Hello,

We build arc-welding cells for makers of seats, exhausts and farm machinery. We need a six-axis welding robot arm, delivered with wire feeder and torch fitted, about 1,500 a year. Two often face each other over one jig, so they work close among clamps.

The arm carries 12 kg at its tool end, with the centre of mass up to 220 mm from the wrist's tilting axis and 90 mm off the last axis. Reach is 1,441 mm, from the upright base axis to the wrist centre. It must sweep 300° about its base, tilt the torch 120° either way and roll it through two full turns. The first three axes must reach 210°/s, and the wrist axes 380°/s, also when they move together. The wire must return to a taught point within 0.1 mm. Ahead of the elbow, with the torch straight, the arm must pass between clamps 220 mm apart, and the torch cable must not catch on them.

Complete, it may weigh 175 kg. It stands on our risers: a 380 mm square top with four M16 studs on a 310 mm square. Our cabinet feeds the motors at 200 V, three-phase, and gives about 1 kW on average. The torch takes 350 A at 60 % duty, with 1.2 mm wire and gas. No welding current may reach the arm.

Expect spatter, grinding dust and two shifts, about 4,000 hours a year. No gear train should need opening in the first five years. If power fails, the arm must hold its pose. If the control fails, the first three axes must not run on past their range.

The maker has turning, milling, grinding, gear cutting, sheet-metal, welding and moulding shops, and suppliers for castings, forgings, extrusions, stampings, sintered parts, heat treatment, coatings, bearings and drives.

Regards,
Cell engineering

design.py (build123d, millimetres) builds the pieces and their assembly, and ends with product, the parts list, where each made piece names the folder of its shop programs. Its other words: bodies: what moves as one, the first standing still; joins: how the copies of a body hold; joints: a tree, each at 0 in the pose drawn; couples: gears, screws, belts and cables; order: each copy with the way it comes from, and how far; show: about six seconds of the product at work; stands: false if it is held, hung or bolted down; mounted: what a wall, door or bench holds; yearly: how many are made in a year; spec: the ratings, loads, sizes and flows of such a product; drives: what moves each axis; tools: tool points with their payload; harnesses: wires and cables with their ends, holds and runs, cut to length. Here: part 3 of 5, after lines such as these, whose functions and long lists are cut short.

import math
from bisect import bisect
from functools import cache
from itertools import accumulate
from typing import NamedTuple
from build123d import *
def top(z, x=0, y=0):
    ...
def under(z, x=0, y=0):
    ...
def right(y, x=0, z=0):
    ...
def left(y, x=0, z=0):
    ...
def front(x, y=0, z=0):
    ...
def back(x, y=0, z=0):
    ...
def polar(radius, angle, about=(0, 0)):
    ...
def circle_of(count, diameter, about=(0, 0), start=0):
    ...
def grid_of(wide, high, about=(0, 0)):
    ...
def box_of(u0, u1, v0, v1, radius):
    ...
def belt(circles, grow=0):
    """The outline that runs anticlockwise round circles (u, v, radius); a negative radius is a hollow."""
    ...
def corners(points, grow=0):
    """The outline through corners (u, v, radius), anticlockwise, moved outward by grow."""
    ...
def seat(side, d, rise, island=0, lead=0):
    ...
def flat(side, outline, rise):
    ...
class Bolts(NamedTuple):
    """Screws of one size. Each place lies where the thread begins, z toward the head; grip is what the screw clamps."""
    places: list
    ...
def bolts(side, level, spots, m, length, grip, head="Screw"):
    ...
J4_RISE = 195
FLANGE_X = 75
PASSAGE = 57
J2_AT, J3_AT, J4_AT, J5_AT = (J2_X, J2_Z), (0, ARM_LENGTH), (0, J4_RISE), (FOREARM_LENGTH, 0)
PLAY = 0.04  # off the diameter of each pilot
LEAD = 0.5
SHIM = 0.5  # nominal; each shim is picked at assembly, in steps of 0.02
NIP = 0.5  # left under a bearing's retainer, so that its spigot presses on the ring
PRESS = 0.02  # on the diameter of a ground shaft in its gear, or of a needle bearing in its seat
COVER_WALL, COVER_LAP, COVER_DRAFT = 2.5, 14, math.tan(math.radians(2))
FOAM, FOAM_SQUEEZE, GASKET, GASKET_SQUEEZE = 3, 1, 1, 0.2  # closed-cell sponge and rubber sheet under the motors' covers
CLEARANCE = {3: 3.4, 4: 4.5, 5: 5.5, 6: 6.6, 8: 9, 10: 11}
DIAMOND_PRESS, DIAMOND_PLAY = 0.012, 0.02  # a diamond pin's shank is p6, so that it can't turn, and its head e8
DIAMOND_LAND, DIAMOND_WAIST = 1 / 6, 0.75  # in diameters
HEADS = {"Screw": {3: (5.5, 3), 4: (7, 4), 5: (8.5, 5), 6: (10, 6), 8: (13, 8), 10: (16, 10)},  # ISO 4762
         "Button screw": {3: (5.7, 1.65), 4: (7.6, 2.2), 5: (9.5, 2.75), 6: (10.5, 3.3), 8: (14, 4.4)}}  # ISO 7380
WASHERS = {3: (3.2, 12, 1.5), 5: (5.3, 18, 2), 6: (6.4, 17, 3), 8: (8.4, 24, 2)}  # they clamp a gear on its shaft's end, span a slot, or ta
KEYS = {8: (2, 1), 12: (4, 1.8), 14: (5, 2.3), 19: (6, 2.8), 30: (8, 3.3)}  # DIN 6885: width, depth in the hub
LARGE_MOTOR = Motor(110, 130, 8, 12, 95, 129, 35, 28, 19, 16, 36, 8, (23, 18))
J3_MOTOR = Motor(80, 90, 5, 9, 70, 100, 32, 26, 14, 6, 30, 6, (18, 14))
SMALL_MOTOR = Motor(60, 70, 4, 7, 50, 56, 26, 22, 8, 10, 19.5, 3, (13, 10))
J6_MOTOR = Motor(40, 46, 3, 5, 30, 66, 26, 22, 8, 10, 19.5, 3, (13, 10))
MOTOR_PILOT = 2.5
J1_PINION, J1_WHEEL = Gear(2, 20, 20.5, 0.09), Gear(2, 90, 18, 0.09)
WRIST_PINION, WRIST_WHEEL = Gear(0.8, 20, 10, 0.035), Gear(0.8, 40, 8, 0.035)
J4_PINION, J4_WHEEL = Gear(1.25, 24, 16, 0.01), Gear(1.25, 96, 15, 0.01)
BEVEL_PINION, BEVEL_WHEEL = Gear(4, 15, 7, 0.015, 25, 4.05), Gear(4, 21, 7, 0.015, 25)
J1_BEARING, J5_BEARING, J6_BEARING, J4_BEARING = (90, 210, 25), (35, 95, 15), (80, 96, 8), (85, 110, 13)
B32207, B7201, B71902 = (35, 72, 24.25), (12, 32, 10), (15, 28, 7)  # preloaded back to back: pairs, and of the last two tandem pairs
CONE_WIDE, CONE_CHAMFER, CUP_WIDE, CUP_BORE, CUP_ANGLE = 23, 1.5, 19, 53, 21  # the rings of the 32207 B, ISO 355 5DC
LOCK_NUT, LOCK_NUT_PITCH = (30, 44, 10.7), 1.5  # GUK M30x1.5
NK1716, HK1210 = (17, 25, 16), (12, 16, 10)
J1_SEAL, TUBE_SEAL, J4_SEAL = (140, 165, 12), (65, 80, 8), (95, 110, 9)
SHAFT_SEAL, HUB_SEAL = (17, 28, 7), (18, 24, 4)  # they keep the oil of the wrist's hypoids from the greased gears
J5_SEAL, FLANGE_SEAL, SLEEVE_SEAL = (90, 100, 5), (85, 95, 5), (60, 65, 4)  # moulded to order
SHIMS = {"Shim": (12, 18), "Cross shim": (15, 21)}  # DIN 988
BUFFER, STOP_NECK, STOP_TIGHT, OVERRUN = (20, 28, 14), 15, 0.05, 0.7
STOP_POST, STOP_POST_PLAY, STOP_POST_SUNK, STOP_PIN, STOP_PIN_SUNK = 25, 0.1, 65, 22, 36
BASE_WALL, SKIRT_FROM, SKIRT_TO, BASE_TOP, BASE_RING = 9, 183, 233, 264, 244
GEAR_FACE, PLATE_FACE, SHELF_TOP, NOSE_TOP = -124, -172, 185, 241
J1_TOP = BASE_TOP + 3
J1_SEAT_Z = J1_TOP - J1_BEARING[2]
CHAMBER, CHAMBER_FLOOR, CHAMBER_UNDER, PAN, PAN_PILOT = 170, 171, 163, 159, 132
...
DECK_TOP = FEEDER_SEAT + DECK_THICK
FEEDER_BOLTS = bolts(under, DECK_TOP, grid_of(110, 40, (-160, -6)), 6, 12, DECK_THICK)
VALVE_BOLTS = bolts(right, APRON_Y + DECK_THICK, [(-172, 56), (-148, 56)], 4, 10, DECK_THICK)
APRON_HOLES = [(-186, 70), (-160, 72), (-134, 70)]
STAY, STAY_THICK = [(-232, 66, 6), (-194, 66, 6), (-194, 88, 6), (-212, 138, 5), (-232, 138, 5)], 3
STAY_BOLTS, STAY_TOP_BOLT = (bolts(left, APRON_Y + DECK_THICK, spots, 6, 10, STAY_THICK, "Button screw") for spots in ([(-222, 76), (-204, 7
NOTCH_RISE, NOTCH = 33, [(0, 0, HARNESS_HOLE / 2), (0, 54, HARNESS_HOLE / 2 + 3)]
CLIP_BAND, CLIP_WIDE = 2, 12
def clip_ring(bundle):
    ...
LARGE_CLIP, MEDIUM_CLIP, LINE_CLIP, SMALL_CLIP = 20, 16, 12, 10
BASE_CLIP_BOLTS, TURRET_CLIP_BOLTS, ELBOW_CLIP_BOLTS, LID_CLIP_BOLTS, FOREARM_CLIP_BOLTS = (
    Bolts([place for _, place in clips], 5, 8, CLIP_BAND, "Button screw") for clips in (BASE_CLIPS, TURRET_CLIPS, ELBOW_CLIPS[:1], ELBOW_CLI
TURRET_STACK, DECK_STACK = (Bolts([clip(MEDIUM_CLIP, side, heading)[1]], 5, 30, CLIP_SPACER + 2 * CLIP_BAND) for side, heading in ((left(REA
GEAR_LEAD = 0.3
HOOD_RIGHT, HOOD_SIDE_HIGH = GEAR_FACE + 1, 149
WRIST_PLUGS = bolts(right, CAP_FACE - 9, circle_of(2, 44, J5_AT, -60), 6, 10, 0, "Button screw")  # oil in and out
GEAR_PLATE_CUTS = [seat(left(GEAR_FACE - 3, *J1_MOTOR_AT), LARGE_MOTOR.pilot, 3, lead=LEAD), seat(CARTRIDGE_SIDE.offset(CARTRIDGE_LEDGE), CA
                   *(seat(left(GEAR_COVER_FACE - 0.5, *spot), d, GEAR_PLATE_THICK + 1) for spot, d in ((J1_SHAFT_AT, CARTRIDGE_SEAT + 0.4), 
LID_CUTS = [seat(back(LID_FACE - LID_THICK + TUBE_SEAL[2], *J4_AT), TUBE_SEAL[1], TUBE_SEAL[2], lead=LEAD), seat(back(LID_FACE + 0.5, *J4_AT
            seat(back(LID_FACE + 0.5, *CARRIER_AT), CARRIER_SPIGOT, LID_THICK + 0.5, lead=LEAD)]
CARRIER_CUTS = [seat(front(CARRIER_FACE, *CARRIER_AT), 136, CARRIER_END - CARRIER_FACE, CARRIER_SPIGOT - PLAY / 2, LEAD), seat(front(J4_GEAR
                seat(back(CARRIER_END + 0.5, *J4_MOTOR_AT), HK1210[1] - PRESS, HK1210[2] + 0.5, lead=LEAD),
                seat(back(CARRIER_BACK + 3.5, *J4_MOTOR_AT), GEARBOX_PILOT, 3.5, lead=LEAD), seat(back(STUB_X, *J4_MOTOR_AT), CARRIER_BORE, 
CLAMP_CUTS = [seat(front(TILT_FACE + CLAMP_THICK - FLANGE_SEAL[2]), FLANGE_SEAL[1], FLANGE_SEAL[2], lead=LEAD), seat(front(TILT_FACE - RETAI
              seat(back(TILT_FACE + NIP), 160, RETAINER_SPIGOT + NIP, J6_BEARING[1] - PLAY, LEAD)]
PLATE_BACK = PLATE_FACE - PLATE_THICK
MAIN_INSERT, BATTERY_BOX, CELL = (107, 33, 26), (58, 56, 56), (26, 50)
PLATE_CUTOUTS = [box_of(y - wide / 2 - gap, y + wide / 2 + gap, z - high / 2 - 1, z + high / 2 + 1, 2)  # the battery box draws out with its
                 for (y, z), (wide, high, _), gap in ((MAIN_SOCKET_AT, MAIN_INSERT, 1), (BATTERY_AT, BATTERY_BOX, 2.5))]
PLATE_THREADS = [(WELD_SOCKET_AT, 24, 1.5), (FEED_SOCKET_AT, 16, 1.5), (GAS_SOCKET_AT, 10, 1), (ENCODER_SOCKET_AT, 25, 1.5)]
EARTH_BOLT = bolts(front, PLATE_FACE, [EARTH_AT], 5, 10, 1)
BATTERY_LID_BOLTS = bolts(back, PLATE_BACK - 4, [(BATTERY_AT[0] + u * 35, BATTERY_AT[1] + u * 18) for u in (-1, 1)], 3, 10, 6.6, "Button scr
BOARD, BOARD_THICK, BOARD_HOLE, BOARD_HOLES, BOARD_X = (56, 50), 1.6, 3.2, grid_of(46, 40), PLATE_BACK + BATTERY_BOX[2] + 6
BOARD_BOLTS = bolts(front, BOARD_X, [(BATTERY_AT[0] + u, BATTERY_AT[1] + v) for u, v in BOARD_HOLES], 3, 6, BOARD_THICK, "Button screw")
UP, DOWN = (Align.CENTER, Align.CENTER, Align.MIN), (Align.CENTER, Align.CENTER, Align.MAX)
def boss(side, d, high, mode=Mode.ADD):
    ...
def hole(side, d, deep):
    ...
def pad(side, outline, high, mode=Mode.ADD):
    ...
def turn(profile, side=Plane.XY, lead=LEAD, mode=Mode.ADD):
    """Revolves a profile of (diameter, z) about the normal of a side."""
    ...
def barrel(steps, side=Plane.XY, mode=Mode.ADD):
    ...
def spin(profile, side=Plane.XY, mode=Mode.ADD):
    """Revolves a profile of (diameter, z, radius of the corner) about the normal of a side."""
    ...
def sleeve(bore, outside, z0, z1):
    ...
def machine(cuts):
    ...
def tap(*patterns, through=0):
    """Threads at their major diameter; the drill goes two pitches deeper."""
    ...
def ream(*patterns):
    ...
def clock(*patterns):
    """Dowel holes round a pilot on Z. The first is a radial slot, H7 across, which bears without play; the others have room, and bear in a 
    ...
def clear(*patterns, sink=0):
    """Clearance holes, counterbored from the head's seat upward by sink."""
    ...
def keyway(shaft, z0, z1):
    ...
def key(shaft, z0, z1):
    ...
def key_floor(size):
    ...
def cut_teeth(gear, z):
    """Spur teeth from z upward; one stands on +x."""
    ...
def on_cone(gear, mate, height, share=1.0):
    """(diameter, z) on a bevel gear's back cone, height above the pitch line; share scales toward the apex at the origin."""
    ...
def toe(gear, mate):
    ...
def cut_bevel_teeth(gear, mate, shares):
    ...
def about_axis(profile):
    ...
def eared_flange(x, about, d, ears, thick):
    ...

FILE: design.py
def make_guide_tube():
    with BuildPart() as tube:
        eared_flange(GUIDE_SEAT, J4_AT, GEARBOX + 6, GUIDE_EARS, GUIDE_FLANGE)
        spin(about_axis([(GUIDE + 4, GUIDE_BACK, 0), (GUIDE + 4, GUIDE_SEAT, 0), (GUIDE, GUIDE_SEAT, 1.5), (GUIDE_TIP, GUIDE_END, 0)]), front(0, *J4_AT))
        spin(about_axis(GUIDE_BORE), front(0, *J4_AT), Mode.SUBTRACT)
        clear(GUIDE_BOLTS)
    return tube.part


def make_torque_tube():
    """Carries the torch cable through the turning flange, and keeps the torch's inlet from turning with J6."""
    (mouth, start, _), (lip, _, _), (throat, bend, radius), (tip, end, _) = TORQUE_BORE
    pilot, wall = SLEEVE_SEAL[0] + 0.8, 2 * TORQUE_WALL
    with BuildPart() as tube:
        eared_flange(TILT_BACK, (0, 0), mouth + 6, TORQUE_EARS, TORQUE_FLANGE)
        spin(about_axis([(pilot, TILT_BACK, 0), (pilot, TORQUE_PILOT_X, 0), (lip + 0.6, TORQUE_PILOT_X, 0), (throat + wall, bend + 0.8, radius - TORQUE_WALL), (tip + wall, end, 0)]), front(0))
        spin(about_axis(TORQUE_BORE), front(0), Mode.SUBTRACT)
        block(0, end, -TILT_SQUARE, EAR_INNER - 0.6, -TILT_SQUARE, TILT_SQUARE, Mode.SUBTRACT)
        pad(left(-tip), belt([(FLANGE_X + COLLAR_PIN_X + x, 0, COLLAR_PIN / 2 + play) for x, play in ((-2, 0.1), (10, 0.3))]), 2 * tip, Mode.SUBTRACT)
        clear(TORQUE_BOLTS)
    return tube.part


# ---------------------------------------------------------------- Gaskets: the outline first, then its windows

def gasket(side, outlines, thick):
    with BuildPart() as piece:
        for k, outline in enumerate(outlines):
            pad(side, outline, thick, Mode.SUBTRACT if k else Mode.ADD)
    return piece.part


def skirt_gasket(cover):
    """It is stuck on the motor's face, and stands out against the cover's skirt."""
    return gasket(left(cover.rim_y + COVER_LAP), [corners(cover.rim, grow) for grow in (FOAM_SQUEEZE - COVER_DRAFT * COVER_LAP, -6)], FOAM)


def make_j2_gasket():
    return skirt_gasket(J2_COVER)


def make_j3_gasket():
    return skirt_gasket(J3_COVER)


def horseshoe(half):
    """An outline from its upper half."""
    return corners([*half, *((u, -v, radius) for u, v, radius in half[::-1])])


def make_cover_gasket():
    outer, inner = FOREARM_HIGH / 2 - 1.5, MOTOR_ROOM / 2
    notches = [belt([(p.position.X, k * p.position.Z, CLEARANCE[FOREARM_COVER_BOLTS.m] / 2) for k in (1, 2)]) for p in FOREARM_COVER_BOLTS.places]
    return gasket(right(COVER_FACE), [horseshoe([(COVER_FROM + 10, inner, 3), (FOREARM_END, inner, 1), (FOREARM_END, outer, 1), (COVER_FROM + 1, outer, 3)]), *notches], GASKET)


def make_case_gasket():
    return gasket(front(COVER_END), [horseshoe(CASE_GASKET)], FOAM)


# ---------------------------------------------------------------- Turned pieces: profiles of (diameter, z)

TIGHT = 0.01  # on the diameter of a bearing's journal
J4_SPAN = CONE_NOSE - RETAINER_SPIGOT - J4_SHOULDER
SEAL_RING_HIGH = SEAL_TOP - BASE_TOP
SEAL_RING = [(156, 4), (J1_BEARING[1] + PLAY, 4), (J1_BEARING[1] + PLAY, 0), (BASE_RING, 0), (BASE_RING, SEAL_FLANGE), (SEAL_NECK, SEAL_FLANGE), (SEAL_NECK, SEAL_RING_HIGH),
             (J1_SEAL[1], SEAL_RING_HIGH), (J1_SEAL[1], SEAL_RING_HIGH - J1_SEAL[2]), (156, SEAL_RING_HIGH - J1_SEAL[2])]
TUBE_LONG, TUBE_COLLAR_HIGH = J1_TOP - HUB_PILOT - TUBE_END, 10
CABLE_TUBE = [(PASSAGE, -TUBE_LONG), (TUBE_SEAL[0], -TUBE_LONG), (TUBE_SEAL[0], -TUBE_COLLAR_HIGH), (TUBE_COLLAR, -TUBE_COLLAR_HIGH), (TUBE_COLLAR, 0),
              (TUBE_SEAL[0] + 0.08, 0), (TUBE_SEAL[0] + 0.08, LINER_LONG - TUBE_LONG), (PASSAGE, LINER_LONG - TUBE_LONG)]  # the ring gear shuts its collar in

SEAL_SLEEVE = sleeve(TURRET_NECK - 0.1, J1_SEAL[0], 0.2, HUB_FROM - J1_TOP)  # the J1 seal's track, shut in by the bearing
GEAR_PAN = [(68, -8), (PAN_PILOT - 3 * PLAY, -8), (PAN_PILOT - 3 * PLAY, 0), (PAN, 0), (PAN, PAN_BOLTS.grip), (TUBE_SEAL[1], PAN_BOLTS.grip),
            (TUBE_SEAL[1], PAN_BOLTS.grip - TUBE_SEAL[2]), (68, PAN_BOLTS.grip - TUBE_SEAL[2])]
POST, BUTTON, ELBOW_STOP = ([(0, -sunk), (d, -sunk), (d, high - STOP_NECK), (BUFFER[0], high - STOP_NECK), (BUFFER[0], high), (0, high)] for d, sunk, high in (
    (STOP_POST - STOP_POST_PLAY, STOP_POST_SUNK, STOP_POST_HIGH), (STOP_PIN + STOP_TIGHT, STOP_PIN_SUNK, STOP_NECK), (STOP_PIN + STOP_TIGHT, STOP_PIN_SUNK, J3_STOP_SEAT.origin.Y - J3_STOP_END)))
CARTRIDGE = [(B32207[1], PINION_COLLAR_Z + 1), (CARTRIDGE_SEAT - PLAY / 2, PINION_COLLAR_Z + 1), (CARTRIDGE_SEAT - PLAY / 2, CARTRIDGE_LEDGE + SHIM), (CARTRIDGE_FLANGE, CARTRIDGE_LEDGE + SHIM),
             (CARTRIDGE_FLANGE, CARTRIDGE_BOLTS.grip), (CARTRIDGE_SEAT + 2, CARTRIDGE_BOLTS.grip), (CARTRIDGE_SEAT + 2, CONES_END - 5), (B32207[1], CONES_END - 5),
             (B32207[1], RIB_FROM + RIB_WIDE), (RIB_BORE, RIB_FROM + RIB_WIDE), (RIB_BORE, RIB_FROM), (B32207[1], RIB_FROM)]
J1_WHEEL_FROM, J1_WHEEL_HUB, J1_SHAFT_END = 17, 37.5, 49
J1_WHEEL_BLANK = [(LOCK_NUT[0], CONES_END), (156, CONES_END), (156, J1_WHEEL_FROM), (J1_WHEEL.tip, J1_WHEEL_FROM), (J1_WHEEL.tip, J1_WHEEL_FROM + J1_WHEEL.width),
                  (48, J1_WHEEL_FROM + J1_WHEEL.width), (48, J1_WHEEL_HUB), (LOCK_NUT[0], J1_WHEEL_HUB)]
J1_PINION_BLANK = sleeve(LARGE_MOTOR.shaft, J1_PINION.tip, 0, J1_PINION.width)
J4_PINION_BLANK = sleeve(GEARBOX_SHAFT, J4_PINION.tip, 0, J4_PINION.width)
WRIST_PINION_BLANK = sleeve(SMALL_MOTOR.shaft, WRIST_PINION.tip, 0, WRIST_PINION.width)
J4_WHEEL_BLANK = [(TUBE_SEAL[0], 0), (J4_WHEEL.tip, 0), (J4_WHEEL.tip, J4_WHEEL.width), (93, J4_WHEEL.width), (93, J4_SHOULDER - J4_GEAR_X), (TUBE_SEAL[0], J4_SHOULDER - J4_GEAR_X)]
WRIST_WHEEL_LONG = WRIST_WHEEL.width + 4
WRIST_WHEEL_BLANK = [(B7201[0], 0), (WRIST_WHEEL.tip, 0), (WRIST_WHEEL.tip, WRIST_WHEEL.width), (20, WRIST_WHEEL.width), (20, WRIST_WHEEL_LONG + KEEPER_LONG), (B7201[0], WRIST_WHEEL_LONG + KEEPER_LONG)]
SPINDLE = [(PASSAGE, -48), (TUBE_SEAL[0] - PLAY, -48), (TUBE_SEAL[0] - PLAY, J4_GEAR_X - J4_SHOULDER - 0.5), (TUBE_SEAL[0] + PRESS, J4_GEAR_X - J4_SHOULDER), (TUBE_SEAL[0] + PRESS, 0.5),
           (J4_BEARING[0] + TIGHT, 0.5), (J4_BEARING[0] + TIGHT, J4_SPAN), (J4_SEAL[0] - PLAY, J4_SPAN), (J4_SEAL[0] - PLAY, SPINDLE_END - J4_SHOULDER), (PASSAGE, SPINDLE_END - J4_SHOULDER)]
INNER_SPACER = sleeve(J4_BEARING[0] + 0.2, 93, 0, J4_SPAN - 2 * J4_BEARING[2])
OUTER_SPACER = sleeve(102, J4_BEARING[1] - 0.2, 0, J4_SPAN - 2 * J4_BEARING[2])
J1_INNER_SPACER = sleeve(B32207[0] + 0.1, 42, 0, CONES_END - PINION_COLLAR_Z - 2 * CONE_WIDE)  # faced to the pair's preload
KEEPER = [(23, -KEEPER_LONG), (31, -KEEPER_LONG), (31, -KEEPER_GRIP), (KEEPER_THREAD, -KEEPER_GRIP), (KEEPER_THREAD, 0), (23, 0)]  # screwed against the outer rings of a wrist pinion's pair
KEEPER_PINS, KEEPER_PIN = [top(0, *spot) for spot in circle_of(4, 28)], [(0, -4.75), (2.5, -4), (2.5, 0), (0, 0)]  # for a pin spanner
NOSE = [(102, -RETAINER_SPIGOT), (J4_BEARING[1] - PLAY, -RETAINER_SPIGOT), (J4_BEARING[1] - PLAY, NIP), (NOSE_RING, NIP), (NOSE_RING, NOSE_RING_THICK), (J4_SEAL[1], NOSE_RING_THICK),
        (J4_SEAL[1], NOSE_RING_THICK - J4_SEAL[2]), (102, NOSE_RING_THICK - J4_SEAL[2])]
HUB_LONG, HUB_SPIGOT, HUB_STEP = EAR_FACE - HUB_END, 2, EAR_FACE - WRIST_INNER
TANDEM, HUB_BORE = 2 * B71902[2], 22
HUB_SEAL_Z = HUB_LONG - TANDEM - 1 - HUB_SEAL[2]
J5_HUB = [(HUB_BORE, TANDEM - HUB_SPIGOT), (B71902[1], TANDEM - HUB_SPIGOT), (B71902[1], -HUB_SPIGOT), (EAR_BORE - PLAY, -HUB_SPIGOT), (EAR_BORE - PLAY, 0), (J5_SEAL[0], 0), (J5_SEAL[0], HUB_STEP - 1),
          (56, HUB_STEP - 1), (56, HUB_STEP), (J5_BEARING[0], HUB_STEP), (J5_BEARING[0], HUB_LONG - TANDEM), (J5_BEARING[0] - 0.6, HUB_LONG - TANDEM + 1), (J5_BEARING[0] - 0.6, HUB_LONG), (B71902[1], HUB_LONG),
          (B71902[1], HUB_LONG - TANDEM), (HUB_SEAL[1], HUB_LONG - TANDEM), (HUB_SEAL[1], HUB_SEAL_Z), (HUB_BORE, HUB_SEAL_Z)]  # it reaches up to the J6 ring gear
SHAFT_SPACER = sleeve(B71902[0] + 2 * TIGHT, HUB_SEAL[0], 0, HUB_LONG + HUB_SPIGOT - 2 * TANDEM)  # the seal's track; takes the end screw's pull past the balls, and is faced to their preload
CAP = [(0, -2), (WRIST_CHAMBER - PLAY, -2), (WRIST_CHAMBER - PLAY, 0), (WRIST_DRUM - 2, 0), (WRIST_DRUM - 2, 4), (WRIST_DRUM - 6, 7), (WRIST_CHAMBER, 7), (60, 9), (0, 9)]
CAP_RECESS = seat(under(6.5), 30, 8.5)  # clears the end of the cross shaft
PINION_SHARES, WHEEL_SHARES = (0.75, 1.02), (toe(BEVEL_WHEEL, BEVEL_PINION) - 0.02, 1.14)  # where the tooth gaps begin and end, from the apex
PINION_TOE = on_cone(BEVEL_PINION, BEVEL_WHEEL, BEVEL_PINION.module, toe(BEVEL_PINION, BEVEL_WHEEL))
PINION_BACK, PINION_SHOULDER = on_cone(BEVEL_PINION, BEVEL_WHEEL, -7.5), -EAR_FACE - HUB_SPIGOT
CROSS_SHAFT = [(0, PINION_TOE[1]), PINION_TOE, on_cone(BEVEL_PINION, BEVEL_WHEEL, BEVEL_PINION.module), PINION_BACK, (PINION_BACK[0], PINION_SHOULDER - SHIM), (B71902[0] + TIGHT, PINION_SHOULDER - SHIM),
               (B71902[0] + TIGHT, SHIM / 2 - HUB_END), (CROSS_SEAT + PRESS, SHIM / 2 - HUB_END), (CROSS_SEAT + PRESS, -CROSS_SHAFT_END), (0, -CROSS_SHAFT_END)]
J1_KEY, WRIST_KEY, CROSS_KEY = (LOCK_NUT[0], 7, 14, CONES_END + 1), (B7201[0], 4, 16, -6), (CROSS_SEAT, 5, 12, 98)  # shaft, height, length, where it begins
CROSS_KEYSEAT = flat(front(key_floor(CROSS_KEY)), belt([(0, CROSS_KEY[3] + k * CROSS_KEY[2], KEYS[CROSS_SEAT][0] / 2) for k in (0, 2)]), CROSS_KEY[1])
WHEEL_HEEL = on_cone(BEVEL_WHEEL, BEVEL_PINION, BEVEL_WHEEL.module)
WHEEL_DISH, WHEEL_TOE = (on_cone(BEVEL_WHEEL, BEVEL_PINION, h, toe(BEVEL_WHEEL, BEVEL_PINION)) for h in (-6.5, BEVEL_WHEEL.module))
BEVEL_RING = [(SLEEVE_SEAL[0], WHEEL_DISH[1]), WHEEL_DISH, WHEEL_TOE, WHEEL_HEEL, (WHEEL_HEEL[0], J6_SEAT_X - 2), (86, J6_SEAT_X - 2), (86, J6_SEAT_X - SHIM),
              (J6_BEARING[0] + 0.2, J6_SEAT_X - SHIM), (J6_BEARING[0] + 0.2, BEVEL_BACK), (SLEEVE_SEAL[0], BEVEL_BACK)]
FLANGE_SHOULDER, FLANGE_COLLAR_X, FLANGE_PILOT = J6_SEAT_X + J6_BEARING[2], 70, 80
TOOL_FLANGE = [(PASSAGE, SLEEVE_SEAL_X), (SLEEVE_SEAL[0] - PLAY, SLEEVE_SEAL_X), (SLEEVE_SEAL[0] - PLAY, 29.5), (SLEEVE_SEAL[0] + PRESS, 30), (SLEEVE_SEAL[0] + PRESS, BEVEL_BACK + NIP),
               (J6_BEARING[0] + TIGHT, BEVEL_BACK + NIP), (J6_BEARING[0] + TIGHT, FLANGE_SHOULDER), (FLANGE_SEAL[0], FLANGE_SHOULDER), (FLANGE_SEAL[0], FLANGE_COLLAR_X),
               (FLANGE_PILOT - PLAY, FLANGE_COLLAR_X), (FLANGE_PILOT - PLAY, FLANGE_X), (PASSAGE, FLANGE_X)]
INSULATOR = [(INSULATOR_BORE, 0), (FLANGE_PILOT, 0), (FLANGE_PILOT, -4), (MOUNT, -4), (MOUNT, INSULATOR_THICK), (INSULATOR_BORE, INSULATOR_THICK)]
TORCH_DISC = [(DISC_BORE, INSULATOR_THICK - 3), (INSULATOR_BORE - 2 * PLAY, INSULATOR_THICK - 3), (INSULATOR_BORE - 2 * PLAY, INSULATOR_THICK), (MOUNT, INSULATOR_THICK), (MOUNT, DISC_END), (DISC_BORE, DISC_END)]


def end_screw(z, m, length, grip, head="Screw"):
    return Bolts([Pos(0, 0, z)], m, length, grip, head)


# Screws in the ends of shafts, in the frames of these
SHORT = 0.5  # a shaft ends so far inside its gear
J1_PINION_SCREW = end_screw(LARGE_MOTOR.reach, 8, 16, SHORT + WASHERS[8][2], "Button screw")
J2_INPUT_SCREW, J3_INPUT_SCREW = end_screw(LARGE_MOTOR.reach, 8, 40, 25), end_screw(J3_MOTOR.reach, 6, 30, 20)
GEARBOX_COLLAR = J4_GEAR_X - SHORT - CARRIER_BACK
J5_PINION_SCREW, J6_PINION_SCREW = (end_screw(motor.reach, 3, 8, SHORT + WASHERS[3][2], "Button screw") for motor in (SMALL_MOTOR, J6_MOTOR))
J5_WHEEL_SCREW, J6_WHEEL_SCREW = (end_screw(WRIST_WHEEL_LONG - SHORT, 5, 12, SHORT + WASHERS[5][2], "Button screw") for _ in range(2))
J6_RING_SCREW = end_screw(-CROSS_SHAFT_END, 5, 12, SHORT + WASHERS[5][2], "Button screw")


def turned(profile, lead=LEAD):
    with BuildPart() as piece:
        turn(profile, lead=lead)
    return piece.part


def keyed_gear(blank, gear, teeth_from=0):
    with BuildPart() as piece:
        turn(blank, lead=GEAR_LEAD)
        keyway(*blank[0], blank[-1][1])
        cut_teeth(gear, teeth_from)
    return piece.part


def make_seal_ring():
    with BuildPart() as piece:
        turn(SEAL_RING)
        clear(SEAL_RING_BOLTS.seen_from(top(BASE_TOP)))
    return piece.part


def make_cable_tube():
    return turned(CABLE_TUBE)


def make_seal_sleeve():
    return turned(SEAL_SLEEVE)


def make_gear_pan():
    with BuildPart() as piece:
        turn(GEAR_PAN)
        clear(PAN_BOLTS.seen_from(under(CHAMBER_UNDER)))
    return piece.part


def make_stop_post():
    return turned(POST)


@cache
def make_stop_button():
    return turned(BUTTON)


def make_elbow_stop():
    return turned(ELBOW_STOP)


def make_j1_wheel():
    return keyed_gear(J1_WHEEL_BLANK, J1_WHEEL, J1_WHEEL_FROM)


def make_j1_pinion():
    return keyed_gear(J1_PINION_BLANK, J1_PINION)


def make_j4_pinion():
    return keyed_gear(J4_PINION_BLANK, J4_PINION)


@cache
def make_wrist_pinion():
    return keyed_gear(WRIST_PINION_BLANK, WRIST_PINION)


@cache
def make_wrist_wheel():
    return keyed_gear(WRIST_WHEEL_BLANK, WRIST_WHEEL)


def make_j4_wheel():
    with BuildPart() as piece:
        turn(J4_WHEEL_BLANK, lead=GEAR_LEAD)
        clear(J4_WHEEL_BOLTS.seen_from(front(J4_GEAR_X)))
        cut_teeth(J4_WHEEL, 0)
    return piece.part


def make_spindle():
    with BuildPart() as piece:
        turn(SPINDLE)
        tap(SPINDLE_BOLTS.seen_from(front(J4_SHOULDER)), J4_WHEEL_BOLTS.seen_from(front(J4_SHOULDER)))
    return piece.part


def make_inner_spacer():
    return turned(INNER_SPACER)


def make_outer_spacer():
    return turned(OUTER_SPACER)


def make_j1_inner_spacer():
    return turned(J1_INNER_SPACER, GEAR_LEAD)


def make_pinion_cartridge():
    with BuildPart() as piece:
        turn(CARTRIDGE)
        clear(CARTRIDGE_BOLTS.seen_from(CARTRIDGE_SIDE))
    return piece.part


def make_shaft_spacer():
    return turned(SHAFT_SPACER, GEAR_LEAD)


@cache
def make_keeper_ring():
    with BuildPart() as piece:
        turn(KEEPER)
        for side in KEEPER_PINS:
            turn(KEEPER_PIN, side, 0, Mode.SUBTRACT)
    return piece.part


def make_nose_ring():
    with BuildPart() as piece:
        turn(NOSE)
        clear(NOSE_BOLTS.seen_from(front(CONE_NOSE, *J4_AT)), sink=NOSE_RING_THICK)
    return piece.part


def make_j5_hub():
    with BuildPart() as piece:
        turn(J5_HUB)
        clear(HUB_BOLTS.seen_from(right(EAR_FACE)), sink=HUB_STEP)
        tap(J5_RING_BOLTS.seen_from(right(EAR_FACE)), through=HUB_STEP + HUB_SPIGOT)
        ream(HUB_DOWELS.seen_from(right(EAR_FACE)), J5_RING_DOWELS.seen_from(right(EAR_FACE)))
    return piece.part


def make_wrist_cap():
    with BuildPart() as piece:
        turn(CAP)
        machine([CAP_RECESS])
        clear(CAP_BOLTS.seen_from(right(CAP_FACE, *J5_AT)), sink=6)
        tap(WRIST_PLUGS.seen_from(right(CAP_FACE, *J5_AT)), through=12)
    return piece.part


def make_tool_flange():
    with BuildPart() as piece:
        turn(TOOL_FLANGE)
        clear(BEVEL_BOLTS.seen_from(front(0)), sink=9)
        tap(FLANGE_BOLTS.seen_from(front(0)))
        ream(FLANGE_DOWEL.seen_from(front(0)))
    return piece.part


def make_cross_shaft():
    with BuildPart() as piece:
        turn(CROSS_SHAFT)
        machine([CROSS_KEYSEAT])
        tap(J6_RING_SCREW)
        cut_bevel_teeth(BEVEL_PINION, BEVEL_WHEEL, PINION_SHARES)
    return piece.part


def make_bevel_ring():
    with BuildPart() as piece:
        turn(BEVEL_RING)
        tap(BEVEL_BOLTS.seen_from(front(0)))
        cut_bevel_teeth(BEVEL_WHEEL, BEVEL_PINION, WHEEL_SHARES)
    return piece.part


def make_insulator():
    with BuildPart() as piece:
        turn(INSULATOR)
        clear(FLANGE_BOLTS.seen_from(front(FLANGE_X)), sink=INSULATOR_THICK)
        ream(FLANGE_DOWEL.seen_from(front(FLANGE_X)), DISC_DOWEL.seen_from(front(0)))
        tap(INSERTS.seen_from(front(0)), through=INSULATOR_THICK)
    return piece.part


def make_torch_disc():
    with BuildPart() as piece:
        turn(TORCH_DISC)
        clear(DISC_BOLTS.seen_from(front(0)), sink=12)
        tap(TORCH_BRACKET_BOLTS.seen_from(front(0)))
        ream(DISC_DOWEL.seen_from(front(0)), TORCH_BRACKET_DOWELS.seen_from(front(0)))
    return piece.part


# ---------------------------------------------------------------- Milled pieces

def make_gear_plate():
    with BuildPart() as plate:
        pad(right(GEAR_FACE), belt(GEAR_PLATE), GEAR_PLATE_THICK)
        machine(GEAR_PLATE_CUTS)
        clear(GEAR_PLATE_BOLTS, sink=GEAR_PLATE_THICK)
        clear(CARTRIDGE_BOLTS)
        ream(GEAR_DOWELS)
        tap(GEAR_COVER_BOLTS, J1_MOTOR_BOLTS, through=GEAR_PLATE_THICK)
    return plate.part


def make_gear_lid():
    with BuildPart() as lid:
        pad(back(LID_FACE), belt(GEAR_LID), LID_THICK)
        machine(LID_CUTS)
        clear(LID_BOLTS)
        ream(LID_DOWELS)
        tap(LID_CLIP_BOLTS)
        tap(CARRIER_BOLTS, through=LID_THICK)
    return lid.part


def make_pinion_carrier():
    with BuildPart() as carrier:
        pad(front(CARRIER_BACK), belt(CARRIER_FLANGE), CARRIER_END - CARRIER_BACK)
        machine(CARRIER_CUTS)
        clear(GEARBOX_BOLTS, sink=CARRIER_THICK - GEARBOX_BOLTS.grip)
        for spot in CARRIER_EARS:
            hole(back(CARRIER_BACK, *spot), CARRIER_SLOT, CARRIER_THICK)
    return carrier.part


def make_clamp_plate():
    with BuildPart() as plate:
        pad(front(TILT_FACE - RETAINER_SPIGOT), corners(TILT_OUTLINE, 1), CLAMP_THICK + RETAINER_SPIGOT)
        machine(CLAMP_CUTS)
        clear(CLAMP_BOLTS, sink=CLAMP_THICK)
    return plate.part


def make_torch_bracket():
    with BuildPart() as bracket:
        pad(right(TORCH_BRACKET_WIDE / 2), corners(TORCH_BRACKET), TORCH_BRACKET_WIDE)
        machine([HEAD_POCKET])
        clear(TORCH_BRACKET_BOLTS)
        clear(TORCH_BOLTS, sink=20)
        ream(TORCH_BRACKET_DOWELS, TORCH_DOWELS)
    return bracket.part


# ---------------------------------------------------------------- Sheet pieces

def angle_section(corner, leg_u, leg_v, thick):
    """A bent angle with its outer corner at (u, v) and legs toward -u and -v; the inner radius is one thickness."""
    (u, v), r = corner, 2 * thick
    with BuildLine(mode=Mode.PRIVATE) as outline:
        Polyline((u - r, v), (u - leg_u, v), (u - leg_u, v - thick), (u - r, v - thick))
        Polyline((u - thick, v - r), (u - thick, v - leg_v), (u, v - leg_v), (u, v - r))
        for radius in (thick, r):
            CenterArc((u - r, v - r), radius, 0, 90)
    return outline.wire()


def make_motor_hood():
    deep, roof, edge = HOOD_FRONT - HOOD_BACK, SHELF_TOP + HOOD_THICK, HOOD_LEFT - 2 * HOOD_THICK
    with BuildPart() as hood:
        pad(left(HOOD_RIGHT), angle_section((HOOD_FRONT, roof), deep, roof - HOOD_LOW, HOOD_THICK), edge - HOOD_RIGHT)
        pad(top(HOOD_LOW), angle_section((HOOD_FRONT, HOOD_LEFT + HOOD_THICK), deep, 4 * HOOD_THICK, HOOD_THICK), HOOD_SIDE_HIGH)
        pad(top(SHELF_TOP), corners(box_of(0, HOOD_NOTCH[0], -HOOD_NOTCH[1], HOOD_NOTCH[1], HOOD_NOTCH[2])), HOOD_THICK, Mode.SUBTRACT)
        clear(HOOD_BOLTS)
    return hood.part

def make_connector_plate():
    with BuildPart() as plate:
        pad(back(PLATE_FACE), corners(PLATE_OUTLINE), PLATE_THICK)
        for outline in PLATE_CUTOUTS:
            pad(back(PLATE_FACE), corners(outline), PLATE_THICK, Mode.SUBTRACT)
        for spot, d, _ in PLATE_THREADS:
            hole(front(PLATE_FACE, *spot), d, PLATE_THICK)
        clear(PLATE_BOLTS)
        tap(MAIN_SOCKET_BOLTS, BATTERY_BOLTS, EARTH_BOLT, CLIP_BRACKET_BOLTS, through=PLATE_THICK)
    return plate.part


def make_clip_bracket():
    """Holds the harnesses to the connector plate, so that they draw out with it."""
    with BuildPart() as bracket:
        pad(left(CLIP_STEM[0]), angle_section((0, 0), CLIP_BAR_OUT, CLIP_FOOT, CLIP_BAR_THICK), CLIP_STEM[1] - CLIP_STEM[0])
        pad(under(0), corners(CLIP_BAR), CLIP_BAR_THICK)
        clear(CLIP_BRACKET_BOLTS.seen_from(CLIP_BRACKET))
        tap(BASE_CLIP_BOLTS.seen_from(CLIP_BRACKET), through=CLIP_BAR_THICK)
    return bracket.part


def gear_shim(bore, outside, *patterns):
    """Sets a gear's depth of mesh."""
    with BuildPart() as shim:
        with BuildSketch():
            Circle(outside / 2)
            Circle(bore / 2 + 0.1, mode=Mode.SUBTRACT)
            for b in patterns:
                with Locations(*[(place.position.X, place.position.Y) for place in b.places]):
                    Circle(CLEARANCE[b.m] / 2, mode=Mode.SUBTRACT)
        extrude(amount=SHIM)
    return shim.part


def make_j1_ring_shim():
    return gear_shim(J1_BEARING[0], 144, J1_RING_BOLTS, J1_RING_DOWELS)


def make_cartridge_shim():
    return gear_shim(CARTRIDGE_SEAT + 0.2, CARTRIDGE_FLANGE, CARTRIDGE_BOLTS.seen_from(CARTRIDGE_SIDE))


def make_j5_ring_shim():
    return gear_shim(J5_BEARING[0], 60, J5_RING_BOLTS.seen_from(right(0)), J5_RING_DOWELS.seen_from(right(0)))


def make_bevel_shim():
    return gear_shim(J6_BEARING[0], 86)


def rear_cover_blank():
    with BuildPart() as cover:
        pad(back(CONE_BACK), belt(REAR_COVER), REAR_COVER_THICK)
        pad(back(CONE_BACK), belt([(*J4_AT, GEARBOX / 2 + 2), (*polar(130, J4_MESH, J4_AT), GEARBOX / 2 + 2)]), REAR_COVER_THICK, Mode.SUBTRACT)
        clear(REAR_COVER_BOLTS)
    return cover.part


def make_rear_cover():
    with BuildPart() as cover:
        add(rear_cover_blank())
        tap(GUIDE_BOLTS, through=REAR_COVER_THICK)
    return cover.part


def make_feeder_bracket():
    with BuildPart() as bracket:
        pad(top(FEEDER_SEAT), corners(box_of(DECK_BACK, DECK_FRONT, DECK_RIGHT, DECK_LEFT, 6)), DECK_THICK)
        pad(front(DECK_BACK), angle_section((APRON_Y + DECK_THICK, DECK_TOP), APRON_Y, DECK_TOP - APRON_LOW, DECK_THICK), APRON_FRONT - DECK_BACK)
        clear(DECK_BOLTS, FEEDER_BOLTS, VALVE_BOLTS)
        tap(STAY_BOLTS, DECK_STACK, through=DECK_THICK)
        for spot in APRON_HOLES:
            hole(right(APRON_Y, *spot), CLEARANCE[6], DECK_THICK)
    return bracket.part


def make_feeder_stay():
    with BuildPart() as stay:
        pad(left(APRON_Y + DECK_THICK), corners(STAY), STAY_THICK)
        clear(STAY_BOLTS, STAY_TOP_BOLT)
    return stay.part


def make_cable_guard():
    with BuildPart() as guard:
        pad(front(-GUARD_LONG / 2), angle_section((GUARD_CORNER, 0), GUARD_LEG, GUARD_LEG, GUARD_THICK), GUARD_LONG)
        clear(GUARD_HOLES)
        tap(GUARD_TAPS, through=GUARD_THICK)
    return guard.part


@cache
def make_cable_bracket():
    with BuildPart() as bracket:
        with BuildSketch():
            RectangleRounded(BRACKET_LONG, BRACKET_WIDE, 12)
            with GridLocations(BRACKET_SPAN, 0, 2, 1):
                Circle(CLEARANCE[6] / 2, mode=Mode.SUBTRACT)
            with Locations(*[(0, way * (BUNDLE_GAP / 2 + u)) for way in (-1, 1) for u in (-7, 7)]):
                SlotOverall(24, 4, mode=Mode.SUBTRACT)  # for the cable ties
        extrude(amount=BRACKET_THICK)
    return bracket.part


def make_backup_board():
    with BuildPart() as board:
        with BuildSketch():
            RectangleRounded(*BOARD, 2)
            with Locations(*BOARD_HOLES):
                Circle(BOARD_HOLE / 2, mode=Mode.SUBTRACT)
        extrude(amount=BOARD_THICK)
    return board.part


# ---------------------------------------------------------------- Bought parts

def prism(side, across, sides, high, mode=Mode.ADD):
    radius = across / 2 / math.cos(math.pi / sides)
    pad(side, Wire.make_polygon(circle_of(sides, 2 * radius, start=180 / sides)), high, mode)


def block(x0, x1, y0, y1, z0, z1, mode=Mode.ADD):
    with Locations((x0, y0, z0)):
        Box(x1 - x0, y1 - y0, z1 - z0, align=Align.MIN, mode=mode)


@cache
def make_screw(head, m, length):
    with BuildPart() as screw:
        if head == "Dowel":
            turn(sleeve(0, m, 0, length), lead=m / 10)
        elif head == "Diamond pin":
            d, shank, lead = m - DIAMOND_PLAY, length / 2, m / 10
            barrel([(m - 2 * lead, 0), (m + DIAMOND_PRESS, lead), (m + DIAMOND_PRESS, shank), (d, shank), (d, length - lead), (d - 2 * lead, length)])
            relief = [(DIAMOND_LAND, 1), (DIAMOND_WAIST, 0), (DIAMOND_LAND, -1), (2, -1), (2, 1)]
            for way in (-1, 1):
                pad(top(shank), Wire.make_polygon([(way * u * m / 2, way * v * m / 2) for u, v in relief]), length - shank, Mode.SUBTRACT)
        elif head == "Set screw":
            turn(sleeve(0, m, -length, 0), lead=m / 10)
            prism(under(0), m / 2, 6, 0.4 * length, Mode.SUBTRACT)
        else:
            d, high = HEADS[head][m]
            crown = [(d, 0.9 * high), (0.9 * d, high)] if head == "Screw" else [(d, 0.15 * high), (0.9 * d, 0.4 * high), (0.45 * d, high)]
            barrel([(m, -length), (m, 0), (d, 0), *crown])
            prism(under(high), (0.8 if head == "Screw" else 0.6) * m, 6, 0.55 * high, Mode.SUBTRACT)
    return screw.part


@cache
def make_washer(bore, outside, thick):
    return turned(sleeve(bore, outside, 0, thick), 0)


def make_shim(name):
    return make_washer(SHIMS[name][0] + PLAY, SHIMS[name][1], SHIM)


@cache
def make_needle_bearing(size):
    """It runs on the hardened shaft itself."""
    return turned(sleeve(size[0] + TIGHT, size[1], 0, size[2]), GEAR_LEAD)


def race(size):
    return (size[0] + size[1]) / 2


@cache
def make_inner_ring(size):
    return turned(sleeve(size[0], race(size), 0, size[2]), GEAR_LEAD)


@cache
def make_outer_ring(size):
    return turned(sleeve(race(size) + 0.1, size[1], 0, size[2]), GEAR_LEAD)


def cup_track(z):
    return CUP_BORE + 2 * (B32207[2] - z) * math.tan(math.radians(CUP_ANGLE)), z


@cache
def make_cone():
    """With its rollers, from its back face."""
    track = [(d - 0.1, z) for d, z in (cup_track(B32207[2] - CUP_WIDE), cup_track(CONE_WIDE))]
    return turned([(B32207[0], CONE_CHAMFER), (B32207[0] + 2 * CONE_CHAMFER, 0), (race(B32207), 0), *track, (B32207[0], CONE_WIDE)], GEAR_LEAD)


@cache
def make_cup():
    start, end = B32207[2] - CUP_WIDE, B32207[2]
    return turned([cup_track(start), (B32207[1], start), (B32207[1], end), cup_track(end)], GEAR_LEAD)


def make_lock_nut():
    bore, outside, high = LOCK_NUT
    with BuildPart() as piece:
        turn([(bore, 0), (outside, 0), (outside, 7), (outside - 6, 7), (outside - 6, high), (bore, high)])
        with PolarLocations(outside / 2, 4):
            Box(5, 5, high, align=UP, mode=Mode.SUBTRACT)
    return piece.part


def make_bolted_ring(size, side, outer, pattern, *dowels, dowel_holes=ream):
    """One ring of a crossed roller bearing with mounting holes."""
    with BuildPart() as piece:
        turn(sleeve(*((race(size) + 0.1, size[1]) if outer else (size[0], race(size))), 0, size[2]))
        clear(pattern.seen_from(side), sink=size[2] * outer)
        dowel_holes(*(b.seen_from(side) for b in dowels))
    return piece.part


@cache
def make_lip_seal(size):
    bore, outside, wide = size
    return turned([(bore + 1, 0), (outside, 0), (outside, wide), (bore + 1, wide), (bore - 0.4, 0.7 * wide)], GEAR_LEAD)


O_CORD, O_GROOVE, O_DEEP = 2, 2.8, 1.5


@cache
def make_o_ring(bore):
    with BuildPart() as piece:
        Torus((bore + O_CORD) / 2, O_CORD / 2)
    return piece.part


def motor_seal(motor):
    return motor.pilot + 3


def motor_sockets(motor):
    """The mouths of the power and the encoder socket: beside the large motors, behind the small ones."""
    if motor.frame > SMALL_MOTOR.frame:
        x = (motor.frame + motor.socket[1]) / 2
        return [Plane((x, -10, -motor.stator - z), (0, 0, 1), (0, -1, 0)) for z in (motor.brake / 2, motor.brake + 9)]
    spots, proud = ((-9, 14), 11) if motor.sealed else ((-8, 8), 3)
    return [Plane((x, 0, -motor.stator - motor.brake - motor.encoder - proud), (0, 1, 0), (0, 0, -1)) for x in spots]


@cache
def make_stator(motor):
    with BuildPart() as piece:
        Box(motor.frame, motor.frame, motor.flange, align=DOWN)
        Cylinder(motor.circle / 2 + 1.1 * motor.m, motor.flange, align=DOWN, mode=Mode.INTERSECT)
        prism(under(0), motor.frame, 8, motor.stator)
        turn(sleeve(0, motor.pilot - PLAY, -2, MOTOR_PILOT))
        hole(top(MOTOR_PILOT), motor.shaft + 4.1, motor.stator + MOTOR_PILOT)
        hole(top(-2 * motor.flange), motor.frame / 2 + 1, motor.stator - 3 * motor.flange)
        clear(bolts(under, 0, circle_of(4, motor.circle, start=45), motor.m, 0, motor.flange))
        middle = motor_seal(motor) + O_CORD
        turn(sleeve(middle - O_GROOVE, middle + O_GROOVE, -O_DEEP, 0), lead=0, mode=Mode.SUBTRACT)
    return piece.part


@cache
def make_rotor(motor):
    journal, magnets, z0, z1 = motor.shaft + 4, motor.frame / 2, motor.flange - motor.stator + 0.1, -2 * motor.flange - 0.1
    with BuildPart() as piece:
        barrel([(journal, -motor.stator - motor.brake - 8), (journal, z0), (magnets, z0), (magnets, z1), (journal, z1), (journal, motor.collar), (motor.shaft, motor.collar), (motor.shaft, motor.reach)])
        key(motor.shaft, motor.collar + 1, motor.reach - 1)
        hole(top(motor.reach), motor.end_m, 2.5 * motor.end_m)
    return piece.part


@cache
def make_brake(motor):
    with BuildPart() as piece:
        prism(under(-motor.stator), motor.frame - 1, 8, motor.brake)
        hole(top(-motor.stator), motor.shaft + 4.1, motor.brake)
        if motor.frame > SMALL_MOTOR.frame:
            with Locations(motor_sockets(motor)[0]):
                Box(motor.socket[0], motor.socket[1] + 2, 20, align=DOWN)
    return piece.part


@cache
def make_encoder(motor):
    z = -motor.stator - motor.brake
    with BuildPart() as piece:
        prism(under(z), motor.frame - 1, 8, 16)
        prism(under(z), 0.8 * motor.frame, 8, motor.encoder)
        fillet(piece.faces().sort_by(Axis.Z)[0].edges(), 2)
        hole(top(z), motor.shaft + 4.1, 9)
        large = motor.frame > SMALL_MOTOR.frame
        if motor.sealed:
            for side, thread in zip(motor_sockets(motor), motor.socket):
                prism(side.offset(-12), thread + 3, 6, 4)
                turn(sleeve(0, thread, -8, 0), side)
        else:
            with Locations(*motor_sockets(motor)[large:]):
                Box(13, motor.socket[1] + 2 * large, 20 if large else 6, align=DOWN)
    return piece.part


def make_reducer_case(reducer, pattern):
    groove = reducer.flange_to + 6
    with BuildPart() as piece:
        turn(sleeve(reducer.output + 0.1, reducer.pilot - PLAY, OUTPUT_PILOT + 2, reducer.case_to))
        turn(sleeve(reducer.output + 4, reducer.flange, reducer.flange_from, reducer.flange_to))
        turn(sleeve(reducer.pilot - 2 * O_DEEP, reducer.pilot, groove - O_GROOVE / 2, groove + O_GROOVE / 2), lead=0, mode=Mode.SUBTRACT)
        clear(pattern)
    return piece.part


def make_reducer_output(reducer, pattern, dowels):
    with BuildPart() as piece:
        turn(sleeve(0, reducer.output - PLAY, 0, reducer.length))
        hole(top(reducer.length), reducer.room, reducer.length - 24)
        clear(pattern, sink=20)
        clock(dowels)
    return piece.part


def make_input_gear(reducer, motor, screw):
    end = motor.reach + screw.grip
    with BuildPart() as piece:
        turn([(motor.shaft, motor.collar), (reducer.room - 2, motor.collar), (reducer.room - 2, end), (CLEARANCE[screw.m], end), (CLEARANCE[screw.m], motor.reach + SHORT), (motor.shaft, motor.reach + SHORT)])
        keyway(motor.shaft, motor.collar, motor.reach)
    return piece.part


@cache
def make_key(size):
    shaft, high, long, z = size
    with BuildPart() as piece:
        block(key_floor(size), key_floor(size) + high, -KEYS[shaft][0] / 2, KEYS[shaft][0] / 2, z, z + long)
    return piece.part


def make_j1_hypoid_pinion():
    journal, step = B32207[0] + TIGHT, CONES_END - SHORT
    with BuildPart() as piece:
        spin([(0, -90, 0), (27, -90, 0), (32, -56, 0), (32, -52, 12), (PINION_COLLAR, PINION_COLLAR_Z - 5, 0), (PINION_COLLAR, PINION_COLLAR_Z, 0), (journal, PINION_COLLAR_Z, 1.2),
              (journal, step, 0), (LOCK_NUT[0], step, 0.4), (LOCK_NUT[0], J1_SHAFT_END, 0), (0, J1_SHAFT_END, 0)])
        add(make_key(J1_KEY), mode=Mode.SUBTRACT)
    return piece.part


def make_j1_hypoid_ring():
    face, spigot, heads = RING_GEAR_FACE - J1_SEAT_Z, J1_BEARING[2] - HUB_PILOT - TUBE_COLLAR_HIGH - 0.3, J1_BEARING[2] - J1_RING_BOLTS.grip
    with BuildPart() as piece:
        turn([(66, heads), (127, heads), (127, face), (CHAMBER - 6, face), (CHAMBER - 6, -2), (144, -2), (144, -SHIM), (J1_BEARING[0] - PLAY, -SHIM), (J1_BEARING[0] - PLAY, spigot), (66, spigot)])
        clear(J1_RING_BOLTS.seen_from(top(J1_SEAT_Z)))
        ream(J1_RING_DOWELS.seen_from(top(J1_SEAT_Z)))
    return piece.part


def make_gearbox_case():
    with BuildPart() as piece:
        barrel([(GEARBOX, -GEARBOX_LONG), (GEARBOX, 0), (GEARBOX_PILOT - PLAY, 0), (GEARBOX_PILOT - PLAY, 3)])
        pad(top(-GEARBOX_LONG), corners(box_of(-31, 31, -31, 31, 6)), 12)
        barrel([(SMALL_MOTOR.pilot, -GEARBOX_LONG), (SMALL_MOTOR.pilot, 3 - GEARBOX_LONG), (24.1, 3 - GEARBOX_LONG), (24.1, -30), (40.1, -30), (40.1, -16), (19.1, -16), (19.1, 3)], mode=Mode.SUBTRACT)
        tap(GEARBOX_BOLTS.seen_from(J4_GEARBOX), J4_MOTOR_BOLTS.seen_from(J4_GEARBOX), through=12)
    return piece.part


def make_gearbox_output():
    neck, end = GEARBOX_COLLAR + J4_PINION.width, CARRIER_END - CARRIER_BACK
    with BuildPart() as piece:
        barrel([(40, -29.9), (40, -16.1), (19, -16.1), (19, GEARBOX_COLLAR), (GEARBOX_SHAFT + PRESS, GEARBOX_COLLAR), (GEARBOX_SHAFT + PRESS, neck), (HK1210[0], neck), (HK1210[0], end)])
        key(GEARBOX_SHAFT, GEARBOX_COLLAR + 1, neck - 1)
    return piece.part


def make_gearbox_sun():
    with BuildPart() as piece:
        turn(sleeve(SMALL_MOTOR.shaft, 24, SMALL_MOTOR.collar, GEARBOX_LONG - 30.2))
        keyway(SMALL_MOTOR.shaft, SMALL_MOTOR.collar, SMALL_MOTOR.reach)
    return piece.part


HYPOID_PINION = 13


@cache
def make_wrist_hypoid_pinion():
    end = WRIST_WHEEL_LONG - SHORT
    with BuildPart() as piece:
        barrel([(HYPOID_PINION - 2, -129), (HYPOID_PINION, -112), (NK1716[0], -NEEDLE_END - 2), (NK1716[0], -THRUST_END - SHIM), (B7201[0], -THRUST_END - SHIM), (B7201[0], end)])
        add(make_key(WRIST_KEY), mode=Mode.SUBTRACT)
        tap(J5_WHEEL_SCREW)
    return piece.part


def make_j5_hypoid_ring():
    face = J5_SEAT_Y - J5_SHAFT_AT[0] - HYPOID_PINION / 2 - 0.5
    with BuildPart() as piece:
        turn([(J5_BEARING[0] + PLAY, SHIM), (60, SHIM), (60, 1), (73, 1), (73, face), (J5_BEARING[0] + PLAY, face)])
        clear(J5_RING_BOLTS.seen_from(right(J5_SEAT_Y)), sink=face)
        clock(J5_RING_DOWELS.seen_from(right(J5_SEAT_Y)))
    return piece.part


def make_j6_hypoid_ring():
    hub, end, face = SHIM - HUB_END, SHORT - CROSS_SHAFT_END, -J6_SHAFT_AT[0] + HYPOID_PINION / 2 + 0.5
    with BuildPart() as piece:
        turn([(CROSS_SEAT, hub), (20, hub), (20, hub + 1), (26, hub + 1), (26, face), (70, face), (70, face + 5), (26, face + 5), (26, end), (CROSS_SEAT, end)], lead=0)
        keyway(CROSS_SEAT, hub, end)
    return piece.part


@cache
def make_eye_bolt():
    with BuildPart() as piece:  # DIN 580 M8
        barrel([(EYE_BOLTS.m, -EYE_BOLTS.length), (EYE_BOLTS.m, 0), (20, 0), (20, 2), (11, 7)])
        with Locations(right(0, 0, 19)):
            Torus(14, 4)
    return piece.part


@cache
def make_clip(bundle):
    middle = clip_ring(bundle).position
    with BuildPart() as piece:
        block(-CLIP_WIDE / 2, middle.X - 1, -CLIP_WIDE / 2, CLIP_WIDE / 2, 0, CLIP_BAND)
        turn(sleeve(bundle, bundle + 2 * CLIP_BAND - 0.1, 0, CLIP_WIDE), right(CLIP_WIDE / 2, middle.X, middle.Z))
        hole(under(0), CLEARANCE[5], CLIP_BAND)
    return piece.part


@cache
def make_buffer():
    return turned(sleeve(BUFFER[0] - 0.4, BUFFER[1], 0, BUFFER[2]))


def make_grommet():
    return turned([(SMALL_CLIP + 1, -3), (GROMMET - 1, -3), (GROMMET + 3, -0.6), (GROMMET + 1.6, 0), (GROMMET + 1.6, BAY_WALL), (GROMMET + 0.8, BAY_WALL + 3), (SMALL_CLIP + 1, BAY_WALL + 3)])


@cache
def make_cover_grommet():
    with BuildPart() as piece:
        boss(under(0), HARNESS_HOLE + 6, 2)
        pad(top(0), belt(NOTCH, 0.2), COVER_WALL)
        pad(top(COVER_WALL), belt(NOTCH, 3), 2)
        split(bisect_by=right(NOTCH_RISE))
        hole(under(-2), SMALL_CLIP + 0.5, COVER_WALL + 4)
    return piece.part


@cache
def make_insert():
    return turned(sleeve(DISC_BOLTS.m, INSERTS.m, -INSERTS.length, 0), 0)


def make_core_plug():
    return turned([(0, 0), (CORE_HOLE - 8, 0), (CORE_HOLE - 8, -11), (CORE_HOLE - 1, -11), (CORE_HOLE + 2, -8.6), (CORE_HOLE + 0.4, -8),
                   (CORE_HOLE + 0.4, 0), (CORE_HOLE + 5, 0), (CORE_HOLE + 5, 2.5), (0, 2.5)])


def make_pad_plug():
    return turned([(0, 0.2 - PAD_PLUG_DEEP), (PAD_PLUG + 0.4, 0.2 - PAD_PLUG_DEEP), (PAD_PLUG + 0.4, 0), (PAD_PLUG + 6, 0), (PAD_PLUG + 6, 1.5), (0, 2.5)])


def make_ear_cap():
    d, wide = EAR_CAP
    return turned([(0, wide - 1.5), (d - 3, wide - 1.5), (d - 3, 0), (d, 0), (d, wide), (0, wide)], GEAR_LEAD)


def make_tie_mount():
    with BuildPart() as piece:
        pad(top(0), corners(box_of(-9.5, 9.5, -9.5, 9.5, 2)), 2)
        block(-5, 5, -5, 5, 2, 5)
        block(-2.5, 2.5, -5, 5, 2, 3.6, Mode.SUBTRACT)
    return piece.part


def make_main_socket():
    wide, high, deep = MAIN_INSERT
    with BuildPart() as piece:  # bulkhead housing of size 24 B
        pad(top(0), corners(box_of(-70, 70, -21.5, 21.5, 4)), MAIN_SOCKET_BOLTS.grip)
        pad(top(4), corners(box_of(-60.5, 60.5, -21, 21, 4)), 24)
        pad(top(14), corners(box_of(-55.5, 55.5, -17, 17, 2)), 14, Mode.SUBTRACT)
        block(-wide / 2, wide / 2, -high / 2, high / 2, -deep, 0)
        clear(MAIN_SOCKET_BOLTS.seen_from(back(PLATE_BACK, *MAIN_SOCKET_AT)))
    return piece.part


def make_panel_socket(d):
    with BuildPart() as piece:
        prism(top(0), d + 5, 6, 5)
        barrel([(d - 3, -20), (d - 3, -8), (d, -8), (d, 22)])
        hole(top(22), d / 2, 16)
    return piece.part


CELL_SPOTS = grid_of(CELL[0] + 0.6, CELL[0] + 0.6)


def make_battery_box():
    wide, high, deep = BATTERY_BOX
    place = back(PLATE_BACK, *BATTERY_AT)
    with BuildPart() as piece:
        pad(top(0), corners(box_of(-42, 42, -31, 31, 5)), 4)
        pad(under(0), corners(box_of(-wide / 2, wide / 2, -high / 2, high / 2, 3)), deep)
        for spot in BOARD_HOLES:
            boss(under(-deep, *spot), 7, 6)
        for spot in CELL_SPOTS:
            hole(top(4, *spot), CELL[0] + 0.2, CELL[1])
        clear(BATTERY_BOLTS.seen_from(place))
        tap(BOARD_BOLTS.seen_from(place), BATTERY_LID_BOLTS.seen_from(place), through=6)
    return piece.part


def make_battery_lid():
    place = back(PLATE_BACK, *BATTERY_AT)
    with BuildPart() as piece:
        pad(top(4), corners(box_of(-42, 42, -31, 31, 5)), BATTERY_LID_BOLTS.grip)
        for screw in BATTERY_BOLTS.seen_from(place).places:
            boss(Plane(screw), 8, 8.5, Mode.SUBTRACT)
        clear(BATTERY_LID_BOLTS.seen_from(place))
    return piece.part


@cache
def make_cell():
    return turned([(0, 0), (CELL[0], 0), (CELL[0], CELL[1] - 1.5), (7, CELL[1] - 1.5), (7, CELL[1]), (0, CELL[1])])


# The wire feeder, in the elbow's frame
FEEDER_BACK, FEEDER_FRONT, FEEDER_FOOT, FEEDER_TOP, FEEDER_PLATE = -232, -52, DECK_TOP + 10, 246, (8, 15, 22)
ROLL, ROLL_XS, POWER_STUD_AT, OUTLET_END, WORM_AT = 46, (-170, -98), (-105, 128), 56, (-150, 156)
WIRE_INLET = [(16, 0), (16, 20), (19, 20), (15, 30)]  # barbed
ROLL_ZS = J4_RISE - ROLL / 2 - 0.3, J4_RISE + ROLL / 2 + 0.3
FEED_MOTOR = Plane((WORM_AT[0] + 22, 62, WORM_AT[1] + 42), (0, 1, 0), (math.cos(math.radians(20)), 0, math.sin(math.radians(20))))


def make_feeder_plate():
    with BuildPart() as piece:
        block(FEEDER_BACK - 3, FEEDER_FRONT, DECK_RIGHT, FEEDER_PLATE[2], DECK_TOP, FEEDER_FOOT)
        pad(left(FEEDER_PLATE[1]), corners(box_of(FEEDER_BACK - 3, FEEDER_FRONT, DECK_TOP, FEEDER_TOP + 2, 4)), FEEDER_PLATE[2] - FEEDER_PLATE[1])
        barrel([(18, FEEDER_PLATE[2] - APRON_Y - DECK_THICK), (16, 0)], Plane(STAY_TOP_BOLT.places[0]))
        tap(FEEDER_BOLTS, STAY_TOP_BOLT, through=9)
    return piece.part

def make_feeder_frame():
    with BuildPart() as piece:
        block(FEEDER_BACK, FEEDER_FRONT, *FEEDER_PLATE[:2], FEEDER_FOOT, FEEDER_TOP)
        for x0, x1 in ((FEEDER_BACK, FEEDER_BACK + 34), (FEEDER_FRONT - 20, FEEDER_FRONT)):
            pad(right(FEEDER_PLATE[0]), corners(box_of(x0, x1, FEEDER_FOOT, FEEDER_TOP - 2, 5)), 24)
        pad(right(FEEDER_PLATE[0]), corners(box_of(FEEDER_BACK + 6, FEEDER_FRONT - 6, FEEDER_FOOT, 146, 5)), 30)
        block(ROLL_XS[0] + 22, ROLL_XS[1] - 22, -8, FEEDER_PLATE[0], J4_RISE - 6, J4_RISE + 6)  # wire guide
        for x, knob in zip(ROLL_XS, (FEEDER_BACK + 24, FEEDER_FRONT - 10)):
            pad(right(-10), belt([(x, J4_RISE + ROLL / 2, 19), (knob, FEEDER_TOP - 12, 8)]), 12)  # pressure arm
            boss(right(-22, x, J4_RISE + ROLL / 2), 14, 4)
            prism(right(-10, x, J4_RISE - ROLL / 2 - 1), 30, 12, 14)  # thumb nut
            for z in ROLL_ZS:
                boss(right(FEEDER_PLATE[0], x, z), 10, 20)
            barrel([(10, -4), (10, 5), (23, 5), (21, 40)], top(FEEDER_TOP, knob, -5))  # pressure knob
        barrel([(16, -6), (16, 3), (10, 3), (10, 9)], top(FEEDER_TOP, sum(ROLL_XS) / 2, 5))  # pivot screw of the arms
        add(bar_jacket())
        barrel(WIRE_INLET, back(FEEDER_BACK, *J4_AT))
        boss(back(FEEDER_FRONT, *J4_AT), 3, 220, Mode.SUBTRACT)
    return piece.part
